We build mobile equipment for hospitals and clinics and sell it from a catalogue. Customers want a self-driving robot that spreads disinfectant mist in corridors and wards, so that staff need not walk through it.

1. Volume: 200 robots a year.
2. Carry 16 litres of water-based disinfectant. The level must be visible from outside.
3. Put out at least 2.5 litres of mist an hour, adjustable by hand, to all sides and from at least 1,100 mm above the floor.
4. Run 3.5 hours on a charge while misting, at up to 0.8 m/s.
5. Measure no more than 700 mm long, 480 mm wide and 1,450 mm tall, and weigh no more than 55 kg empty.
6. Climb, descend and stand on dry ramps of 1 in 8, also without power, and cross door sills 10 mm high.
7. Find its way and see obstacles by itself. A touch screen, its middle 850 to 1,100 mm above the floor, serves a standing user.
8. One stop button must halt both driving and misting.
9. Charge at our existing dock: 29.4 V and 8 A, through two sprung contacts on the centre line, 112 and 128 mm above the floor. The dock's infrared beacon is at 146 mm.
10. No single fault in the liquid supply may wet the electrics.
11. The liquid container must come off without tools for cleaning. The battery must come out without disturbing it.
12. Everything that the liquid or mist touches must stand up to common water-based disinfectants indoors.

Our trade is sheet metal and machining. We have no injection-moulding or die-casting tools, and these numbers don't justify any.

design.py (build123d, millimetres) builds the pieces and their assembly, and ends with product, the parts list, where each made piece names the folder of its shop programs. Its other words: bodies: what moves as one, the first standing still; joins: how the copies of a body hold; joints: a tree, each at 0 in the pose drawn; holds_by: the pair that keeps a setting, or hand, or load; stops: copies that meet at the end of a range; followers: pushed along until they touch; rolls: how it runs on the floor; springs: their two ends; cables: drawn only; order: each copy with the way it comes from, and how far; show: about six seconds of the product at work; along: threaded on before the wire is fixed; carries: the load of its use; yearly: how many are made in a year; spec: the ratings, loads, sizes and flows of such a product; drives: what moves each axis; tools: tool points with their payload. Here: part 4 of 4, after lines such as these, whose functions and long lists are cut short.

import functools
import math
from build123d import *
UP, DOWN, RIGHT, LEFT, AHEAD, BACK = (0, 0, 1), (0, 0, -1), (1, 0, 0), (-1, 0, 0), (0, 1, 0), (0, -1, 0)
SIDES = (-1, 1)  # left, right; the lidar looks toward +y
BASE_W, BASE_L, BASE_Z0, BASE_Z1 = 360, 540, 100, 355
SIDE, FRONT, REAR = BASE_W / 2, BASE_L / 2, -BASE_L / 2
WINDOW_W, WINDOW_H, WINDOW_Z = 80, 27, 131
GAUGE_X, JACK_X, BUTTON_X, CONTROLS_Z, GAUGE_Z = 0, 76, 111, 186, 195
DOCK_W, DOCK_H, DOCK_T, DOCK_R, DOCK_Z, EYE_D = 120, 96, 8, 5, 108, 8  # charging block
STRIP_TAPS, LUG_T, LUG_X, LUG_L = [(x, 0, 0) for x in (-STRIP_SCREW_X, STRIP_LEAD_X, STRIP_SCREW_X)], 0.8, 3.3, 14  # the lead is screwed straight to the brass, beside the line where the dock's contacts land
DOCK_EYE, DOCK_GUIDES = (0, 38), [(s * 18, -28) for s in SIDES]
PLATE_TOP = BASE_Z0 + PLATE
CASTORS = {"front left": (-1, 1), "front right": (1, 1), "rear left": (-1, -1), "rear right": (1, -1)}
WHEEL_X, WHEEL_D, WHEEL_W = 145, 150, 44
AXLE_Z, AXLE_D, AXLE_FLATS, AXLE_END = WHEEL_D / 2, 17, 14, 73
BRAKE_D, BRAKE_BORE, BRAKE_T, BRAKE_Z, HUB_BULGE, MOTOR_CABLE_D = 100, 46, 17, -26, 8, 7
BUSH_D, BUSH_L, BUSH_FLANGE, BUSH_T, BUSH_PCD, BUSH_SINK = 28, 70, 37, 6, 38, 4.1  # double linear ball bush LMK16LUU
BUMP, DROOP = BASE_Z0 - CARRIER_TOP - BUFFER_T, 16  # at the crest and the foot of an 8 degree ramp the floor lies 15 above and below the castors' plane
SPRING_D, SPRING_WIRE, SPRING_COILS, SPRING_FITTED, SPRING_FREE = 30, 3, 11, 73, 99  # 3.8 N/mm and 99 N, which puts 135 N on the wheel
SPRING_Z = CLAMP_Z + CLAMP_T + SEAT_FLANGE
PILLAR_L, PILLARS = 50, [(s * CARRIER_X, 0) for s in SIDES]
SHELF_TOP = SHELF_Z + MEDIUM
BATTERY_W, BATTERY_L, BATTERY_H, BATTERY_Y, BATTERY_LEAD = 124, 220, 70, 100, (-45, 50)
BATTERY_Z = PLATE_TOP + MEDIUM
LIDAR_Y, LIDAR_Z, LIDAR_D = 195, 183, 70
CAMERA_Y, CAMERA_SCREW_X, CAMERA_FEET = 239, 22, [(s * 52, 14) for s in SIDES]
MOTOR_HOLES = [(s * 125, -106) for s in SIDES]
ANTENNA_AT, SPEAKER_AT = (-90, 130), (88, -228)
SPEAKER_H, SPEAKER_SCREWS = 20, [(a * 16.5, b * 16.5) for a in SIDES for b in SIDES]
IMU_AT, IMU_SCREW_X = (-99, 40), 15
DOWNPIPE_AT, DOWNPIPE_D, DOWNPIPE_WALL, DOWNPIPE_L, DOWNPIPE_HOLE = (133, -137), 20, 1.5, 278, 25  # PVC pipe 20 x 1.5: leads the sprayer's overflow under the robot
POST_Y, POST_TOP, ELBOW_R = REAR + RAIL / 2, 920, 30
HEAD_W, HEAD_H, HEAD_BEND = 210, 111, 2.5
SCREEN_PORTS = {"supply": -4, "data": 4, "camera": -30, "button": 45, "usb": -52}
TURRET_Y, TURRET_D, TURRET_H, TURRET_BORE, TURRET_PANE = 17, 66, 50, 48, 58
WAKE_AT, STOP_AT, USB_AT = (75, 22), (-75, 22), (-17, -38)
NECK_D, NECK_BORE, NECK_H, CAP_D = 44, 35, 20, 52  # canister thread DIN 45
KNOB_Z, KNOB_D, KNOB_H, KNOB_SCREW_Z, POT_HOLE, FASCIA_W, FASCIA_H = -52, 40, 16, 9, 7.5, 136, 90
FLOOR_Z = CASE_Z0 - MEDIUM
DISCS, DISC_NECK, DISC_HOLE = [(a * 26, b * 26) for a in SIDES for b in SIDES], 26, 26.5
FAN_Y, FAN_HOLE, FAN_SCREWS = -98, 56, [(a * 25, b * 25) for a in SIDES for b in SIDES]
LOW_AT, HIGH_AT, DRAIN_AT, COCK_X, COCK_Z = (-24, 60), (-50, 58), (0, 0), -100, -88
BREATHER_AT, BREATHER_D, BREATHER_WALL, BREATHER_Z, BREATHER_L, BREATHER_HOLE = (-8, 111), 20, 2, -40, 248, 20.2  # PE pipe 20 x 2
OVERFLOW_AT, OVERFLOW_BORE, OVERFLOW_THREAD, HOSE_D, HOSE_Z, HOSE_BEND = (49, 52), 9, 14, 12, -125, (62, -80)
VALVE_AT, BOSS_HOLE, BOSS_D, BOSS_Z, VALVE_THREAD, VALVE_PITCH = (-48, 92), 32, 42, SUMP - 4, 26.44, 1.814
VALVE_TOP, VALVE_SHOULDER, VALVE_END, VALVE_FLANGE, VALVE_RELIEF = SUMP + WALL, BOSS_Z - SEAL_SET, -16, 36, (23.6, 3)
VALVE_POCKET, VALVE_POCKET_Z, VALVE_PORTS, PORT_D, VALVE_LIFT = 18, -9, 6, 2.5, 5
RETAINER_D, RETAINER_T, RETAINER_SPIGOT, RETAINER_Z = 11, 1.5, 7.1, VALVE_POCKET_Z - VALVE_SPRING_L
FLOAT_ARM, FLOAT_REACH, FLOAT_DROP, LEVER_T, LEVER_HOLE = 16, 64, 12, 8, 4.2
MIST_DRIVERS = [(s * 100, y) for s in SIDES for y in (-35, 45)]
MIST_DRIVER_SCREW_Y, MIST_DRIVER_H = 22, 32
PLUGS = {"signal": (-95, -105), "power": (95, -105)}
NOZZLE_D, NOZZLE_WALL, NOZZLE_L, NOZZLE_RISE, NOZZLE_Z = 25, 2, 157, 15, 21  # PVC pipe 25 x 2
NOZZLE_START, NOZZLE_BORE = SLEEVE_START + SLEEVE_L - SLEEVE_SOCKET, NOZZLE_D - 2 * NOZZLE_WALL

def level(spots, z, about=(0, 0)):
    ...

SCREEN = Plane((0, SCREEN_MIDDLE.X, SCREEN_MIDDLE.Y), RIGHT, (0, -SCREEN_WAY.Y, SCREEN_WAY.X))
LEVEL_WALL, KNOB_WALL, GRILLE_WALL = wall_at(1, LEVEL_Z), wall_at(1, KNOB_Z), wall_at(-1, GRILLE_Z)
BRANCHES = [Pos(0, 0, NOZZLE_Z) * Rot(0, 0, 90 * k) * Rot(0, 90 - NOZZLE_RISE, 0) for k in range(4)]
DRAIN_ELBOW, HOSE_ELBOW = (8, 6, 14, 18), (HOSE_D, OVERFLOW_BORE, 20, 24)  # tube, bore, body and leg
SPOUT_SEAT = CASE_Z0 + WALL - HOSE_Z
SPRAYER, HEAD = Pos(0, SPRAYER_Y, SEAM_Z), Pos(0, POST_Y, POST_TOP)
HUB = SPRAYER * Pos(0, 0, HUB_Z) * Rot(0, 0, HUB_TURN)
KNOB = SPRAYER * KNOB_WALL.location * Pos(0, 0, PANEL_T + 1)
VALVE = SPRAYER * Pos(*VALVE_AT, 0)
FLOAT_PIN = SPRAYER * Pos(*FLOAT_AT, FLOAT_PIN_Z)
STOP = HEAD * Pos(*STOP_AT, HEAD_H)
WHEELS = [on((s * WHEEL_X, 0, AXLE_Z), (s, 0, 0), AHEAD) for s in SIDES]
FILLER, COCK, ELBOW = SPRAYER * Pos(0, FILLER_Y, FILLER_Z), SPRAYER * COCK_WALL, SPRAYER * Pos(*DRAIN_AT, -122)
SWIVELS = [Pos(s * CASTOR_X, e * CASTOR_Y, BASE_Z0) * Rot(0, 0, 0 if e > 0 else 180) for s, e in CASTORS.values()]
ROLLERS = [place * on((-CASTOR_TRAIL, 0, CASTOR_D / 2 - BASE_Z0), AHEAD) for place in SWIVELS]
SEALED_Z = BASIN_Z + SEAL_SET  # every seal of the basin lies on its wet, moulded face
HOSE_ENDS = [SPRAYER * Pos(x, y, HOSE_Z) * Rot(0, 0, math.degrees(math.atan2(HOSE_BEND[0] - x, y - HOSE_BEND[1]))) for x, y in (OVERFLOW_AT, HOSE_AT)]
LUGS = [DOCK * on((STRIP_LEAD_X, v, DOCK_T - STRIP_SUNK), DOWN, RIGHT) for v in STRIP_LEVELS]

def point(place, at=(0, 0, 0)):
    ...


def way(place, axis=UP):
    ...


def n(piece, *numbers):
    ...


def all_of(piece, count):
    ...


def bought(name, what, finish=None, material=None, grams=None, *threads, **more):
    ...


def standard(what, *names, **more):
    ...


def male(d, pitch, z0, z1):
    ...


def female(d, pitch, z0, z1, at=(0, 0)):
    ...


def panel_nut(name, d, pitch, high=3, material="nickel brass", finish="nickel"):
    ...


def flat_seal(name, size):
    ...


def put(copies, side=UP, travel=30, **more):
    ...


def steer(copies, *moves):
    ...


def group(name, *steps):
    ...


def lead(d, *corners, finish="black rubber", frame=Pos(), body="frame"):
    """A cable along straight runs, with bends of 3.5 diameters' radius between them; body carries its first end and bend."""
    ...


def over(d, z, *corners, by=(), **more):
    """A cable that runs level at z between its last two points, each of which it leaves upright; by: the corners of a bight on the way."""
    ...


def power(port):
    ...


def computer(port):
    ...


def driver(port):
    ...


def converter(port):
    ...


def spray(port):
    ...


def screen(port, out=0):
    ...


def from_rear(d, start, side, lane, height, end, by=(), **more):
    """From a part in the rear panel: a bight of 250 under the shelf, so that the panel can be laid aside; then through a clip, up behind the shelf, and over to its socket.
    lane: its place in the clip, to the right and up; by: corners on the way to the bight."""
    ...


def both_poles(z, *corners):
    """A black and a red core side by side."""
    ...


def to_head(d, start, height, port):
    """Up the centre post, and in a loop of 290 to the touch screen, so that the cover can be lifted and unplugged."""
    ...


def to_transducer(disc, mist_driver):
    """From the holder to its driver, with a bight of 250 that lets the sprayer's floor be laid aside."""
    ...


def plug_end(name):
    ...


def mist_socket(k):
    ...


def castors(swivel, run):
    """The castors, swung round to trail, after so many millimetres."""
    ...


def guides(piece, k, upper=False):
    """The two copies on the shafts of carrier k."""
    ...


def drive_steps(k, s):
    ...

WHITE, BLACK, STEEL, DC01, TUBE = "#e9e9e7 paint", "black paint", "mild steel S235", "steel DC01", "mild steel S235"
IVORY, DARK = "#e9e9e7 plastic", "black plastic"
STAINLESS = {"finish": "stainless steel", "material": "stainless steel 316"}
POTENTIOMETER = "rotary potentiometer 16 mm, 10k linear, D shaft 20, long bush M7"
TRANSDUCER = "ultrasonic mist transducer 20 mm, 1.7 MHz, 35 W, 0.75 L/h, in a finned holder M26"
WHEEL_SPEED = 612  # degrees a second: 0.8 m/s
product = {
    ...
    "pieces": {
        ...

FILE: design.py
        **bought("Screen button", "panel push button 12 mm, momentary, raised, 36 V 2 A", DARK, "PA6", 6, male(12, 1, -14, 0)), **panel_nut("Screen button nut", 12, 1),
        **bought("Service socket", "USB-C panel socket, M16", DARK, "PA6", 8, male(16, 1, -12, 0)), **panel_nut("Service socket nut", 16, 1),
        **bought("Sprayer socket", "GX aviation connector, 16 mm panel socket, 4 pins, 125 V, 5 A a pin", "nickel", "zinc", 9, male(16, 1, 0, 10), male(16, 1, -8, -2)), **panel_nut("Sprayer socket nut", 16, 1),
        **bought("Sprayer plug", "GX aviation connector, 16 mm cable plug, 4 pins", "nickel", "zinc", 16, female(16, 1, -8, -2.2)),
        **bought("Signal socket", "GX aviation connector, 16 mm panel socket, 3 pins, 125 V, 5 A a pin", "nickel", "zinc", 9, male(16, 1, 0, 10), male(16, 1, -8, -2)),
        **bought("Signal plug", "GX aviation connector, 16 mm cable plug, 3 pins", "nickel", "zinc", 16, female(16, 1, -8, -2.2)),
        **bought("Contact lug", "bent ring lug M3 for 1.5 mm2, tinned", "nickel", "copper", 0.5),
        **bought("Transducer holder", TRANSDUCER, "stainless steel", "stainless steel 316", 70, male(DISC_NECK, 1.5, -14, 0)), **bought("Transducer disc", TRANSDUCER, "gold", "ceramic", 3),
        **panel_nut("Transducer nut", DISC_NECK, 1.5, 5, "PP", "white plastic"), **flat_seal("Transducer seal", "26 x 35"),
        **bought("Transducer driver", "ultrasonic driver module 24 V 40 W, 1.7 MHz, on a heat sink, with thermal cut-out", "black anodised aluminium", "aluminium", 75,
                 *[female(3, 0.5, 0, 8, (0, e * MIST_DRIVER_SCREW_Y)) for e in SIDES]),
        **bought("Low float switch", "reed float switch, upright, stem 38, M8, 0.5 A", "white plastic", "PP", 7, male(8, 1.25, -16, 0)),
        **bought("High float switch", "reed float switch, upright, stem 66, M8, 0.5 A", "white plastic", "PP", 9, male(8, 1.25, -16, 0)),
        **panel_nut("Float switch nut", 8, 1.25, 4, "PP", "white plastic"), **flat_seal("Float switch seal", "8 x 16"),
        **bought("Drain fitting", "bulkhead stem M10, for an 8 mm push-in fitting", "white plastic", "PP", 2, male(10, 1, -13, 0)), **panel_nut("Drain fitting nut", 10, 1, 4, "PP", "white plastic"),
        **bought("Drain elbow", "push-in elbow for 8 mm tube", "white plastic", "PP", 5), **flat_seal("Drain seal", "10 x 18"),
        **bought("Overflow elbow", "push-in elbow for 12 mm tube", "white plastic", "PP", 11), **panel_nut("Overflow nut", OVERFLOW_THREAD, 1, 4, "PP", "white plastic"),
        **bought("Overflow spout", "bulkhead push-in elbow M16 for 12 mm tube, with a 12 mm stem", "white plastic", "PP", 11, male(16, 1, SPOUT_SEAT - 10, SPOUT_SEAT)),
        **panel_nut("Spout nut", 16, 1, 3, "PP", "white plastic"),
        **flat_seal("Overflow seal", "14 x 22"), **flat_seal("Boss seal", "24 x 34"),
        **bought("Valve boss", "spin-weld boss G3/4 female, PE", "white plastic", "HDPE", 4, female(VALVE_THREAD, VALVE_PITCH, BOSS_Z, VALVE_TOP)),
        **bought("Filler neck", "spin-weld filler neck DIN 45, PE", "white plastic", "HDPE", 12, male(NECK_D, 4, 3, NECK_H)),
        **bought("Filler cap", "screw cap DIN 45 with a liner, airtight", DARK, "HDPE", 13, female(NECK_D, 4, -15, 0)),
        **bought("Fan", "axial fan 60 x 60 x 25, 24 V 2.5 W, 38 m3/h, IP68", DARK, "PBT", 60),
        **bought("Potentiometer body", POTENTIOMETER, "zinc steel", "zinc steel", 6.5, male(7, 0.75, 1, 10)), **bought("Potentiometer shaft", POTENTIOMETER, "aluminium", "aluminium", 1.6),
        **panel_nut("Potentiometer nut", 7, 0.75, 2.5),
        **bought("Fill strainer", "mesh basket strainer 34 x 60", "white plastic", "PP", 4),
        **bought("Rivet nut", "blind rivet nut M4, small countersunk head, closed end, grip 3 to 5, stainless", "stainless steel", "stainless steel 316", 2, female(4, 0.7, -5.5, -14.5)),
        **bought("Foot nut", "slotted blind rivet nut M4 for plastics, flat head, grip 0.5 to 5, stainless", "stainless steel", "stainless steel 316", 3, female(4, 0.7, -5.5, -14)),
        **bought("Frame nut", "blind rivet nut M5, small countersunk head, grip 1 to 3, stainless", "stainless steel", "stainless steel 316", 1.5, female(5, 0.8, -4, -10)),
        **bought("Float pin", "headed hinge pin 4 x 33, grooved for a clip DIN 6799 3.2", "stainless steel", "stainless steel 316", 3.7),
        **bought("Level screw", "flat knurled screw DIN 653 M3 x 16, stainless", "stainless steel", "stainless steel 316", 3, male(3, 0.5, -16, 0)),
        **bought("Cable tie", "cable tie 3.6 x 140, nylon, 180 N", DARK, "PA6", 0.7, flexible=True),
        **bought("Cable grommet", "split rubber strain-relief sleeve with a flange, for a 16 mm hole, grips a 7 mm cable", "black rubber", "rubber", 2),
        **bought("Cable clip", "nylon P-clip 10 mm, 10 wide, M4", DARK, "PA6", 0.9),
        **bought("Duct grommet", "push-in rubber cable sleeve with a flange and a neck for a tie, for a 16 mm hole, bore 11, 44 long", "black rubber", "rubber", 5),
        **bought("Plug grommet", "rubber grommet with a collar, for a 30 mm hole, bore 24, 1.5 mm panel", "black rubber", "rubber", 6),
        **bought("Lower pipe grommet", "rubber grommet for a 25 mm hole and a 20 mm pipe, 4 mm panel", "black rubber", "rubber", 2.5),
        **bought("Upper pipe grommet", "rubber grommet for a 25 mm hole and a 20 mm pipe, 1.5 mm panel", "black rubber", "rubber", 2),
        **standard("ISO7380 M5x8", "Frame screw, thread lock", **STAINLESS), **standard("ISO7380 M5x12", "Gusset screw", **STAINLESS), **standard("ISO7380 M5x12", "Head screw"),
        **standard("ISO7380 M4x16", "Float post screw", **STAINLESS), **standard("ISO10642 M5x16", "Clamp screw, thread lock"), **standard("ISO7380 M8x16", "Shaft screw, thread lock"),
        **standard("ISO7380 M6x16", "Castor bolt"), **standard("ISO7040 M6", "Castor nut"), **standard("ISO10511 M4", "Strap nut"), **standard("ISO10511 M4", "Fan nut", **STAINLESS),
        **standard("ISO7380 M4x6", "Camera bracket screw", "Lidar bracket screw", "Shelf screw", "Unit screw", "Tray screw", "Arch screw, thread lock"), **standard("ISO7380 M4x6", "Cover screw", **STAINLESS), **standard("ISO4762 M4x6", "Bush screw, thread lock"),
        **standard("ISO7380 M4x6", "Rear panel screw", finish=WHITE, material="stainless steel 316"), **standard("ISO7380 M4x8", "Tower screw, thread lock", "Upright screw, thread lock", "Clip screw"),
        **standard("ISO7380 M4x8", "Guard screw, thread lock", "Shell screw", "Sprayer screw", **STAINLESS),
        **standard("ISO7380 M4x12", "Seat screw, thread lock"), **standard("ISO7380 M4x20", "Pillar screw, thread lock"), **standard("ISO7380 M4x25", "Foot screw", **STAINLESS),
        **standard("ISO7380 M4x12", "Grille screw", "Knob panel screw", **STAINLESS), **standard("ISO7380 M4x40", "Fan screw", **STAINLESS),
        **standard("ISO7380 M3x6", "Speaker screw", "Power board screw", "Screen screw", "Marker camera screw"),
        **standard("ISO7380 M3x6", "Spray board screw", "Transducer driver screw", **STAINLESS),
        **standard("ISO7380 M3x8", "Camera screw", "Lidar screw", "Inertial module screw", "Contact screw", "Charging block screw"), **standard("ISO7380 M3x4", "Lug screw"),
        **standard("TAPPING 2.9x9.5", "Turret screw", "Baffle screw", **STAINLESS), **standard("STUD M4x10", "Strap stud"),
        **standard("CLINCH M4", "Shelf nut", "Cover nut"), **standard("CLINCH M5", "Shell nut"), **standard("STANDOFF M3x10", "Shelf standoff", "Floor standoff"), **standard("STANDOFF M4x10", "Deck standoff"),
        **standard("ISO4026 M4x16", "Knob set screw", **STAINLESS), **standard("ORING 75x2.5", "Pipe O-ring", "Collar O-ring", material="rubber EPDM"),
        **standard("ISO4032 M3", "Level nut", **STAINLESS), **standard("DIN6799 3.2", "Valve clip", "Float clip", **STAINLESS),
    },
    "bodies": {
        "frame": ["Chassis plate-1"],
        # Of a motor bearing only the inner ring stands with the axle
        **{f"{side} carrier": [*n("Wheel carrier", k), *guides("Guide shaft", k), *guides("Stop washer", k),
                               *(copy for piece in ("Rubber buffer", "Shaft screw, thread lock") for upper in (False, True) for copy in guides(piece, k, upper)),
                               *n("Hub motor stator", k), *guides("Hub motor bearing", k), *n("Hub motor encoder", k), *n("Hub motor brake", k), *n("Axle clamp", k), *all_of("Clamp screw, thread lock", 4 * k)[-4:],
                               *n("Spring seat", k), *n("Seat screw, thread lock", k)] for k, side in ((1, "left"), (2, "right"))},
        **{f"{side} wheel": [*n("Hub motor rotor", k), *n("Hub motor cover", k), *n("Drive tyre", k)] for k, side in ((1, "left"), (2, "right"))},
        **{f"{corner} fork": [*n("Castor fork", k), *n("Castor axle", k)] for k, corner in enumerate(CASTORS, 1)},
        **{f"{corner} roller": [*n("Castor wheel", k), *n("Castor tyre", k)] for k, corner in enumerate(CASTORS, 1)},
        "knob": ["Mist knob-1", "Knob set screw-1", "Potentiometer shaft-1"],
        "float": ["Float-1", "Float lever-1", "Level screw-1", "Level nut-1"],
        "poppet": ["Valve stem-1", "Valve seal-1", "Spring retainer-1", "Valve clip-1"],
        "stop head": ["Emergency stop head-1"],
    },
    "joins": [
        # TIG seams, ground flush where they show
        *[[a, b, "weld"] for a, b in (("Slot wall-1", "Slot floor-1"), ("Slot wall-1", "Slot ceiling-1"), ("Slot floor-1", "Shell wrap-1"), ("Slot ceiling-1", "Shell wrap-1"),
                                      ("Shell top-1", "Shell wrap-1"), ("Shell top-1", "Slot ceiling-1"), ("Centre post-1", "Rear rail-1"), ("Centre post-1", "Cross member-1"))],
        *[[foot, "Shell wrap-1", "weld"] for foot in all_of("Shell foot", 8)],
        *[[rail, other, "weld"] for rail in all_of("Side rail", 2) for other in ("Front rail-1", "Rear rail-1", "Deck plate-1")],
        *[[f"{a}-{k}", b.format(k), "weld"] for k in (1, 2) for a, b in (("Outer post", "Rear rail-1"), ("Outer post", "Side rail-{}"), ("Post elbow", "Outer post-{}"), ("Post elbow", "Cross member-1"))],
        *[[part, host, "press"] for piece, count, host in (("Shell nut", 5, "Shell top-1"), ("Shelf nut", 12, "Shelf-1"), ("Shelf standoff", 6, "Shelf-1"), ("Cover nut", 4, "Head cover-1"),
                                                           ("Floor standoff", 6, "Sprayer floor-1"), ("Strap stud", 2, "Battery tray-1"), ("Deck standoff", 2, "Deck plate-1")) for part in all_of(piece, count)],
        # Sleeves and filter are soft, and are pushed in by hand
        *[[grommet, "Chassis plate-1", "press"] for grommet in all_of("Cable grommet", 2)], ["Duct grommet-1", "Shell top-1", "press"], ["Duct grommet-2", "Head tray-1", "press"],
        ["Downpipe-1", "Lower pipe grommet-1", "press"], ["Downpipe-1", "Upper pipe grommet-1", "press"], ["Funnel-1", "Downpipe-1", "glue"],
        *[[f"Rubber buffer-{k + upper}", f"Guide shaft-{k}", "press"] for k in range(1, 5) for upper in (0, 4)],
        *[[f"Cable tie-{k}", f"Duct grommet-{k}", "tie"] for k in (1, 2)],
        # Rivet nuts are upset by a setting tool
        *[[f"Frame nut-{k}", host, "crimp"] for k, host in enumerate([*n("Side rail", 1, 1, 1), "Outer post-1", *n("Side rail", 2, 2, 2), "Outer post-2", *n("Cross member", 1, 1, 1, 1)], 1)],
        *[[nut, "Sprayer base-1", "crimp"] for nut in [*all_of("Rivet nut", 3), *all_of("Foot nut", 6)]],
        ["Drain elbow-1", "Drain fitting-1", "press"], ["Overflow elbow-1", "Standpipe-1", "press"],  # the elbow's collet grips the stem
        *[[f"Nozzle sleeve-{k}", other, "glue"] for k in range(1, 5) for other in ("Nozzle hub-1", f"Nozzle-{k}")],
        ["Nozzle hub-1", "Mist pipe-1", "glue"],
        ["Window seal-1", "Tank-1", "press"], ["Level window-1", "Window seal-1", "press"],
        ["Breather-1", "Tank-1", "weld"],  # a hot-gas fillet all round, from below
        ["Top panel-1", "Tank-1", "rests"],  # in its recess, under the collar's flange
        # Pipe and collar stand on their shoulders, gripped by their O-rings, which go in with silicone grease, and pull out by hand
        ["Mist pipe-1", "Pipe O-ring-1", "press"], ["Collar O-ring-1", "Tank-1", "press"], ["Collar O-ring-1", "Pipe collar-1", "press"],
        ["Tank-1", "Sprayer base-1", "rests"], ["Fill lid-1", "Tank-1", "rests"], ["Lid plug-1", "Fill lid-1", "glue"],
        ["Sensor window-1", "Shell wrap-1", "glue"], ["Turret window-1", "Camera turret-1", "glue"], ["Battery pad-1", "Battery strap-1", "glue"], ["Screen seal-1", "Head cover-1", "glue"],
        ["Battery gauge-1", "Rear panel-1", "snap"], ["Air filter-1", "Inlet grille-1", "press"],
        ["Valve boss-1", "Tank-1", "weld"], ["Filler neck-1", "Tank-1", "weld"], ["Float-1", "Float lever-1", "weld"],  # spin welds
        ["Valve seal-1", "Valve stem-1", "press"],  # stretched over the stem
    ],
    "joints": [
        # A carrier stands where its spring presses the tyre on the floor; it hangs lower only over a dip, or when the robot is lifted
        *[{"name": f"{side} suspension", "type": "slide", "on": "frame", "moves": f"{side} carrier", "at": [*at, PLATE_TOP + BUSH_L / 2], "axis": list(UP), "range": [-DROOP, BUMP], "holds_by": "load"}
          for side, at in zip(("left", "right"), PILLARS)],
        *[{"name": f"{side} drive", "type": "hinge", "on": f"{side} carrier", "moves": f"{side} wheel", "at": point(place), "axis": list(LEFT)} for side, place in zip(("left", "right"), WHEELS)],
        *[{"name": f"{corner} swivel", "type": "hinge", "on": "frame", "moves": f"{corner} fork", "at": point(place), "axis": list(UP)} for corner, place in zip(CASTORS, SWIVELS)],
        *[{"name": f"{corner} castor", "type": "hinge", "on": f"{corner} fork", "moves": f"{corner} roller", "at": point(place), "axis": way(place)} for corner, place in zip(CASTORS, ROLLERS)],
        {"name": "mist setting", "type": "hinge", "on": "frame", "moves": "knob", "at": point(KNOB), "axis": way(KNOB, DOWN), "range": [-150, 150], "holds_by": ["Potentiometer shaft-1", "Potentiometer body-1"]},
        {"name": "float drop", "type": "hinge", "on": "frame", "moves": "float", "at": point(FLOAT_PIN), "axis": list(AHEAD), "range": [0, FLOAT_DROP], "holds_by": "load"},  # 0 is the full pool, and no stop
        {"name": "feed valve", "type": "slide", "on": "frame", "moves": "poppet", "at": point(VALVE), "axis": list(UP), "range": [0, VALVE_LIFT]},
        {"name": "emergency stop", "type": "slide", "on": "frame", "moves": "stop head", "at": point(STOP), "axis": list(DOWN), "range": [0, 5], "holds_by": ["Emergency stop head-1", "Emergency stop body-1"]},
    ],
    "stops": [
        *[{"joint": f"{side} suspension", "at": end, "between": pair} for k, side in ((1, "left"), (3, "right"))
          for end, pair in ((-DROOP, [f"Rubber buffer-{k + 4}", f"Guide bush-{k}"]), (BUMP, [f"Rubber buffer-{k}", "Chassis plate-1"]))],
        {"joint": "float drop", "at": FLOAT_DROP, "between": ["Float lever-1", "Float post-1"]},
        {"joint": "feed valve", "at": 0, "between": ["Valve seal-1", "Valve body-1"]}, {"joint": "feed valve", "at": VALVE_LIFT, "between": ["Spring retainer-1", "Valve body-1"]},
    ],
    "followers": [{"joint": "feed valve", "between": ["Valve stem-1", "Level screw-1"], "toward": -1}],
    "springs": [
        *[{"copy": f"Wheel spring-{k}", "from": [f"{side} carrier", [*at, SPRING_Z]], "to": ["frame", [*at, SPRING_Z + SPRING_FITTED]]} for k, side, at in zip((1, 2), ("left", "right"), PILLARS)],
        {"copy": "Valve spring-1", "from": ["poppet", point(VALVE, (0, 0, RETAINER_Z))], "to": ["frame", point(VALVE, (0, 0, VALVE_POCKET_Z))]},
    ],
    "drives": [{"joint": f"{side} drive", "by": [f"Hub motor stator-{k}", f"Hub motor rotor-{k}"], "rated": 5, "peak": 12, "speed": WHEEL_SPEED, "brake": True} for k, side in ((1, "left"), (2, "right"))],
    "rolls": {"along": list(AHEAD), "wheels": [["left drive", "Drive tyre-1"], ["right drive", "Drive tyre-2"]]},
    "tools": [{"on": "Tank-1", "at": point(SPRAYER, (0, 0, 85)), "payload_kg": 16}],
    "carries": [{"on": ["Tank-1"], "newtons": 160}],
    # Supply rails; the pack gives 21 to 29.4 V
    #   battery, 25.9 V, 15 A lasting and 24 A peak: pack, with its own fuse of 30 A > two cores of 4 mm2 (40 A) > power board, fuse 25 A
    #   drives, 25.9 V, 6 A and 15 A peak: drive relay > two cores of 4 mm2 > motor driver > each hub motor (phases, Hall sensors, encoder and brake in one cable)
    #   brakes, 24 V, 0.33 A each to open and half the voltage to stay open: the motor driver's brake outputs, fed behind the drive relay; they close at a halt, at the stop and without power
    #   sprayer, 25.9 V, 7.5 A: drive relay > fuse 15 A > sprayer converter
    #   24 V, 6.8 A: sprayer converter > power plug (two pins a pole) > spray board > four transducer drivers > transducers, and the fan
    #   switched, 25.9 V, 1.5 A: fuse 3 A > power button > 12 V converter, battery gauge, and emergency stop > coil of the drive relay, so that the stop cuts wheels and sprayer;
    #     the same contact charges the drives' capacitors through 22 ohm before the relay closes; its second contact > power board > stop input of the motor driver, which shorts the windings and drops the brakes
    #   12 V, 2.5 A: converter > navigation computer > logic of the motor driver (in the CAN cable), and up the centre post to the touch screen
    #   5 V: the computer's ports feed lidar, depth camera, inertial module and docking receiver; the touch screen's feed the marker camera and the service socket
    #   charging, 29.4 V: contacts (8 A) and charger socket (4 A) > an ideal diode each, so that neither is live from the pack > fuse 10 A > battery
    # Inputs: knob and both float switches > spray board (the low float lies in the gate line of the transducers' switch); computer > signal plug > spray board; computer > CAN > motor driver;
    #   power board > control cable > computer: stop pressed, voltage behind the drive relay (a welded relay shows), docked, charger plugged in
    # A cable is its sheath with all its cores, and ends where its plug sits
    "cables": [
        *[over(MOTOR_CABLE_D, z, (s * (WHEEL_X - AXLE_END + 3), 0, AXLE_Z), (s * 45, 0, AXLE_Z), (s * 45, -80, 60), (s * 68, -112, 55), (*hole, 55), driver(side), by=by, body=f"{side} carrier")
          for s, side, hole, z, by in zip(SIDES, ("left", "right"), MOTOR_HOLES, (283, 305), ([], [(MOTOR_HOLES[1][0], driver("right")[1])]))],
        *both_poles(290, (BATTERY_LEAD[0], BATTERY_Y - BATTERY_L / 2 - 4, BATTERY_Z + BATTERY_LEAD[1]), (BATTERY_LEAD[0], -240, BATTERY_Z + BATTERY_LEAD[1]), power("battery")),
        *both_poles(278, power("drives"), driver("supply")), over(6, 278, power("sprayer"), converter("in"), finish="red rubber"),
        # The two leads to the sprayer have bights, so that it can be lifted and unplugged
        over(6, 318, converter("out"), plug_end("power"), by=[(86, -20), (42, -20), (42, -148)], finish="red rubber"), over(4, 330, computer("sprayer"), plug_end("signal"), by=[(-160, 60)]),
        over(4, 288, power("computer"), computer("supply")), over(3, 288, power("control"), computer("control")),
        to_head(4, power("head"), 296, "supply"), to_head(5, computer("head"), 326, "data"),
        # The stop's lead has four cores for its two contacts; it runs up the centre post behind the other two, and has a loop as they do
        lead(3.5, power("stop"), (*power("stop")[:2], 276), (-0.4, POST_Y - 3.5, 276),
             *(point(HEAD, at) for at in ((-0.4, -3.5, 46), (60, -3.5, 46), (60, 50, 50), (*STOP_AT, 50), (*STOP_AT, HEAD_H - 47)))),
        over(3, 300, power("halt"), driver("stop")),
        from_rear(3, (GAUGE_X + 22, REAR + 20, GAUGE_Z), 1, (1, 1), 246, power("gauge")), from_rear(4, (JACK_X, REAR + 20, CONTROLS_Z), 1, (1, -1), 262, power("charger"), by=[(JACK_X, -230), (58, -205)]),
        from_rear(4, (BUTTON_X, REAR + 34, CONTROLS_Z), 1, (-1, -1), 272, power("button"), by=[(BUTTON_X, -215), (68, -185)]),
        *[from_rear(3, point(lug, (LUG_X, 0, LUG_L)), s, (-s, 1), 252, (power("dock")[0] + 2.5 * s, *power("dock")[1:]), finish=colour) for lug, s, colour in zip(LUGS, SIDES, ("black rubber", "red rubber"))],
        from_rear(3, (DOCK_EYE[0], REAR + 6, DOCK_Z + DOCK_EYE[1]), -1, (1, -1), 312, computer("dock")),
        over(3, 340, (*SPEAKER_AT, PLATE_TOP + SPEAKER_H), computer("speaker")), over(3, 276, (*IMU_AT, SHELF_TOP + 20), computer("inertial")),
        over(4, 286, computer("bus"), driver("bus"), by=[(-22, 10)]),
        over(4, 286, (0, LIDAR_Y - LIDAR_D / 2 - 3, LIDAR_Z + 9), (0, 128, LIDAR_Z + 9), computer("lidar")),
        over(3, 294, (*ANTENNA_AT, BASE_Z0 + 14), (*ANTENNA_AT, 192), (-50, 100, 192), computer("antenna")),
        over(4, 280, (45, CAMERA_Y + 12, WINDOW_Z), (80, CAMERA_Y + 12, WINDOW_Z), (80, 105, WINDOW_Z), computer("camera")),
        lead(3, (0, TURRET_Y, HEAD_H), (0, TURRET_Y, 76), screen("camera", 18), screen("camera"), frame=HEAD),
        lead(3, (*WAKE_AT, HEAD_H - 20), (*WAKE_AT, 66), screen("button", 16), screen("button"), frame=HEAD),
        lead(3, (*USB_AT, 16), *level([USB_AT, (-88, -25), (-88, 68), (SCREEN_PORTS["usb"], 68)], 40), screen("usb", 52), screen("usb"), frame=HEAD),
        over(6, -98, (*PLUGS["power"], FLOOR_Z + 14), spray("power"), frame=SPRAYER, finish="red rubber"), over(4, -106, (*PLUGS["signal"], FLOOR_Z + 14), spray("signal"), frame=SPRAYER),
        *[over(3, z, mist_socket(k), spray(f"mist {k + 1}"), by=by, frame=SPRAYER) for k, (z, by) in enumerate(((-94, []), (-82, [(-92, -70)]), (-94, []), (-82, [(108, -66), (58, -66)])))],
        # Whatever runs from the sprayer's base to its floor has a bight
        *[to_transducer(disc, at) for disc, at in zip(DISCS, MIST_DRIVERS)],
        over(2.5, -113, (*LOW_AT, SEALED_Z - 16), spray("low"), by=[(LOW_AT[0], 140), (72, 140), (72, -50)], frame=SPRAYER),
        over(2.5, -113, (*HIGH_AT, SEALED_Z - 16), spray("high"), by=[(HIGH_AT[0], 150), (-70, 150), (-70, -55)], frame=SPRAYER),
        lead(2.5, (0, 176.5, KNOB_Z - 17.5), *level([(0, 168), (120, 160), (120, 115), (-60, 115), (-60, -60), spray("knob")[:2]], -101), spray("knob"), frame=SPRAYER),
        over(2.5, -60, (-30, FAN_Y, -25), (-50, FAN_Y, -25), spray("fan"), by=[(-95, FAN_Y), (-95, -160), (spray("fan")[0], -160)], frame=SPRAYER),
        # Drain tube to the cock in the sprayer's rear wall, and overflow tube to the spout over the funnel
        lead(8, point(ELBOW, (0, -18, 0)), *(point(ELBOW, (*at, 0)) for at in ((0, -48), (-72, -62), (-72, -118))), point(COCK, (0, 0, -36)), point(COCK, (0, 0, -14)), finish="white rubber"),
        lead(HOSE_D, point(HOSE_ENDS[0], (0, -HOSE_ELBOW[3], 0)), point(SPRAYER, (*HOSE_BEND, HOSE_Z)), point(HOSE_ENDS[1], (0, -HOSE_ELBOW[3], 0)), finish="white rubber"),
    ],
    "order": [
        {"put": ["Chassis plate-1"]},
        *[put([f"Castor {part}-{k}" for part in ("plate", "fork", "axle", "wheel", "tyre")], DOWN) for k in range(1, 5)],
        put(all_of("Castor bolt", 16)), put(all_of("Castor nut", 16), DOWN, 12),
        *drive_steps(1, -1), *drive_steps(2, 1),
        put([*all_of("Cable grommet", 2), "Lower pipe grommet-1"], UP, 10), put(all_of("Tray keeper, thread lock", 2)),
        put("Antenna-1", DOWN), put("Antenna nut-1"), put("Speaker-1"), put(all_of("Speaker screw", 4)),
        group("camera", ["Camera bracket-1"], put("Depth camera-1", AHEAD), put(all_of("Camera screw", 2), BACK)), put("@camera"), put(all_of("Camera bracket screw", 2)),
        group("lidar", ["Lidar bracket-1"], put("Lidar-1"), put(all_of("Lidar screw", 4), DOWN, 80)), put("@lidar", UP, 50), put(all_of("Lidar bracket screw", 4)),
        put(all_of("Upright", 2)), put(all_of("Upright screw, thread lock", 4)),
        group("shelf", ["Shelf-1"], put(all_of("Shelf nut", 10), DOWN), put(n("Shelf nut", 11, 12)), put(all_of("Shelf standoff", 6), DOWN), put(all_of("Cable clip", 2), DOWN), put(all_of("Clip screw", 2), DOWN),
              put("Power board-1"), put(all_of("Power board screw", 6)),
              put(["Navigation computer-1", "Motor driver-1", "Sprayer converter-1"]), put(all_of("Unit screw", 10)), put("Inertial module-1"), put(all_of("Inertial module screw", 2), DOWN)),
        put("@shelf"), put(all_of("Shelf screw", 4)),
        group("shell top", ["Shell top-1"], put(all_of("Shell nut", 5), DOWN, 10)),
        group("shell", ["Shell wrap-1"], put("Slot floor-1", UP, 160), put("Slot wall-1", AHEAD, 260), put("Slot ceiling-1", UP, 110), put("@shell top", UP, 260), put(all_of("Shell foot", 4), DOWN, 40),
              put(n("Shell foot", 5, 6, 7, 8), BACK, 40), put([*all_of("Plug grommet", 2), "Upper pipe grommet-1"], UP, 10), put("Duct grommet-1", DOWN, 50), put("Sensor window-1", DOWN, 60)),
        put("@shell", UP, 260), put(all_of("Shell screw", 4), DOWN, 10), group("downpipe", ["Downpipe-1"], put("Funnel-1")), put("@downpipe", UP, DOWNPIPE_L + 5),
        group("strap", ["Battery strap-1"], put("Battery pad-1", DOWN, 90)),
        group("battery", ["Battery tray-1"], put(all_of("Strap stud", 2), DOWN), put("Battery-1"), put("@strap", UP, 90), put(all_of("Strap nut", 2))),
        put("@battery", BACK, 510), put(all_of("Tray screw", 2)),
        group("charging block", ["Charging block-1"], put(all_of("Charging contact", 2), BACK), put(all_of("Contact screw", 4), AHEAD), put(all_of("Contact lug", 2), AHEAD), put(all_of("Lug screw", 2), AHEAD),
              put("Docking receiver-1", AHEAD)),
        group("rear panel", ["Rear panel-1"], put("@charging block", BACK), put(all_of("Charging block screw", 4), AHEAD, 10),
              put(["Battery gauge-1", "Charger socket-1", "Power button-1"], BACK, 40), put(["Charger socket nut-1", "Power button nut-1"], AHEAD, 40)),
        group("sprayer floor", ["Sprayer floor-1"], put(all_of("Floor standoff", 6), DOWN), put(all_of("Transducer driver", 4)), put(all_of("Transducer driver screw", 8), DOWN),
              put("Spray board-1"), put(all_of("Spray board screw", 6)), put(["Signal socket-1", "Sprayer socket-1"], DOWN), put(all_of("Sprayer socket nut", 2))),
        group("float body", ["Float lever-1"], put("Float-1", DOWN), put("Level screw-1"), put("Level nut-1", DOWN)),
        group("float", ["Float post-1"], put("@float body"), put("Float pin-1", BACK, 40), put("Float clip-1", UP, 10)),
        group("grille", ["Inlet grille-1"], put("Air filter-1", way(GRILLE_WALL.location, DOWN))),
        group("atomiser", ["Sprayer base-1"], put(all_of("Foot nut", 6), DOWN), put(n("Rivet nut", 1, 2), way(GRILLE_WALL.location)), put("Rivet nut-3", way(KNOB)),
              put([*all_of("Transducer seal", 4), *all_of("Float switch seal", 2), "Drain seal-1", "Overflow seal-1", "Post gasket-1"], UP, 90),
              *[put([f"Transducer holder-{k}", f"Transducer disc-{k}"], UP, 120) for k in range(1, 5)], put(["Low float switch-1", "High float switch-1", "Drain fitting-1", "Standpipe-1"], UP, 120),
              put("Overflow nut-1", DOWN, 60), put([*all_of("Transducer nut", 4), *all_of("Float switch nut", 2), "Drain fitting nut-1"], DOWN, 60), put(["Drain elbow-1", "Overflow elbow-1"], DOWN, 45),
              steer(["Overflow spout-1"], (0, 0, 22), (-45, 0, 0), (0, 0, -70)), put("Spout nut-1", DOWN),
              put("Drain cock-1", way(COCK)), steer(["Drain cock nut-1"], way(COCK, (0, 0, -20)), (0, 50, 0), (0, 0, -70)), put("@float", UP, 90), put(all_of("Float post screw", 2), DOWN, 60),
              put("Hood gasket-1"), put("Air hood-1"), put(all_of("Fan screw", 4), UP, 45), put("Fan-1", DOWN, 130), put(all_of("Fan nut", 4), DOWN, 110), put("Baffle-1"), put(all_of("Baffle screw", 2)), put("Tank gasket-1", UP, 50),
              steer(["Potentiometer body-1", "Potentiometer shaft-1"], way(KNOB, (0, 0, -25)), (90, 0, 0), (0, -60, 0), (0, 0, -130)), put("Knob panel-1", way(KNOB)), put(["Potentiometer nut-1", "Knob panel screw-1"], way(KNOB)),
              put("Mist knob-1", way(KNOB)), put("Knob set screw-1", way(KNOB, BACK), 20),
              put("@grille", way(GRILLE_WALL.location)), put(all_of("Grille screw", 2), way(GRILLE_WALL.location)),
              put("@sprayer floor", DOWN, 40), put(all_of("Sprayer foot", 6), DOWN), put(all_of("Foot screw", 6), DOWN), put(["Signal plug-1", "Sprayer plug-1"], DOWN)),
        group("upper frame", ["Rear rail-1"], put(all_of("Side rail", 2)), put("Front rail-1"), put("Deck plate-1"), put([*all_of("Outer post", 2), "Centre post-1"]),
              put(all_of("Post elbow", 2)), put("Cross member-1", UP, 45), put(n("Frame nut", 1, 2, 3, 4), LEFT), put(n("Frame nut", 5, 6, 7, 8), RIGHT), put(n("Frame nut", 9, 10, 11, 12)),
              put("Gusset-1", LEFT), put(n("Gusset screw", 1, 2, 3, 4), LEFT), put("Gusset-2", RIGHT), put(n("Gusset screw", 5, 6, 7, 8), RIGHT), put(all_of("Deck standoff", 2), DOWN)),
        put("@upper frame", UP, 50), put(all_of("Frame screw, thread lock", 5), UP, 35),
        group("head tray", ["Head tray-1"], put("Duct grommet-2", UP, 50), put("Service socket-1", DOWN), put("Service socket nut-1")), put("@head tray", UP, 50), put(all_of("Head screw", 4)), put("Cable tie-2", in_place="tied"),
        group("turret", ["Camera turret-1"], put("Turret window-1")),
        group("head cover", ["Head cover-1"], put(all_of("Cover nut", 4), UP, 6), put("Marker camera-1"), put(all_of("Marker camera screw", 2), DOWN), put("@turret", UP, 50), put(all_of("Turret screw", 3), DOWN),
              put("Screen button-1"), put("Screen button nut-1", DOWN), put(["Emergency stop body-1", "Emergency stop head-1"]), put("Emergency stop nut-1", DOWN), put("Emergency stop contacts-1", DOWN), put("Screen seal-1", way(SCREEN.location)), put("Touch screen-1", way(SCREEN.location)),
              put("Screen bracket-1", way(SCREEN.location, DOWN), 25), put(all_of("Screen screw", 2), way(SCREEN.location, DOWN), 10)),
        put("@head cover", UP, 115), put(all_of("Cover screw", 4), DOWN, 10),
        steer(["@atomiser"], (0, 0, 60), (0, 420, 0)), put(all_of("Sprayer screw", 2)),
        put("Cable tie-1", in_place="tied"), put("@rear panel", BACK, 60), put(all_of("Rear panel screw", 4), BACK, 10),
        group("poppet", ["Valve stem-1"], put("Valve seal-1", DOWN, 35)),
        group("valve", ["Valve body-1"], put("Boss seal-1"), put("@poppet", UP, 35), put("Valve spring-1", DOWN), put("Spring retainer-1", DOWN), put("Valve clip-1", LEFT, 8)),

        group("collar", ["Pipe collar-1"], put("Pipe O-ring-1", UP, 20), put("Collar O-ring-1", DOWN, 20)),
        group("tank", ["Tank-1"], put("Valve boss-1", DOWN), put("Filler neck-1"), put("Breather-1", DOWN, BREATHER_L + 10), put("@valve", DOWN),
              put("Window seal-1", way(LEVEL_WALL.location)), put("Level window-1", way(LEVEL_WALL.location)), put("Top panel-1"), put("@collar", UP, 40), put("Fill strainer-1", UP, 65), put("Filler cap-1")),
        steer(["@tank"], (0, 0, 85), (0, 400, 0)),
        group("lid", ["Fill lid-1"], put("Lid plug-1", DOWN)), put("@lid", UP, 35),
        group("pipe", ["Nozzle hub-1"], *[put(f"{piece}-{k}", way(HUB * branch), 40) for piece in ("Nozzle sleeve", "Nozzle") for k, branch in enumerate(BRANCHES, 1)], put("Mist pipe-1", DOWN)), put("@pipe", UP, 55),
    ],
    "show": [
        {"move": {"mist setting": 150, "float drop": FLOAT_DROP}, "seconds": 1},
        {"move": {"roll": 100, **castors(90, 100)}, "seconds": 0.8},
        {"move": {"roll": 700, "float drop": 0, **castors(90, 700)}, "seconds": 1.5},
        {"move": {"roll": 800, "left suspension": 10, "right suspension": 10, **castors(90, 800)}, "seconds": 0.4},
        {"move": {"roll": 900, "left suspension": 0, "right suspension": 0, **castors(90, 900)}, "seconds": 0.4},
        {"move": {"roll": 800, **castors(-90, 1000)}, "seconds": 0.7},
        {"move": {"roll": 0, "mist setting": 0, **castors(-90, 1800)}, "seconds": 1.7},
    ],
    "spec": {
        "grams": 45000,
        "size": [None, None, 1300], "volts": 25.9, "watts": 235, "run_hours": 3.5,
        "flows": [{"of": "air", "bar": 0.001, "in": point(SPRAYER * GRILLE_WALL.location, (0, 0, -14)), "out": point(HUB * BRANCHES[0], (0, 0, NOZZLE_START + NOZZLE_L - 5)), "bore": 15},
                  {"of": "water", "bar": 0.02, "in": point(VALVE, (0, 0, 20)), "out": point(VALVE, (0, -12, -20)), "open": {"float drop": FLOAT_DROP}, "shut": {"float drop": 0}, "bore": 2}],
    },
}
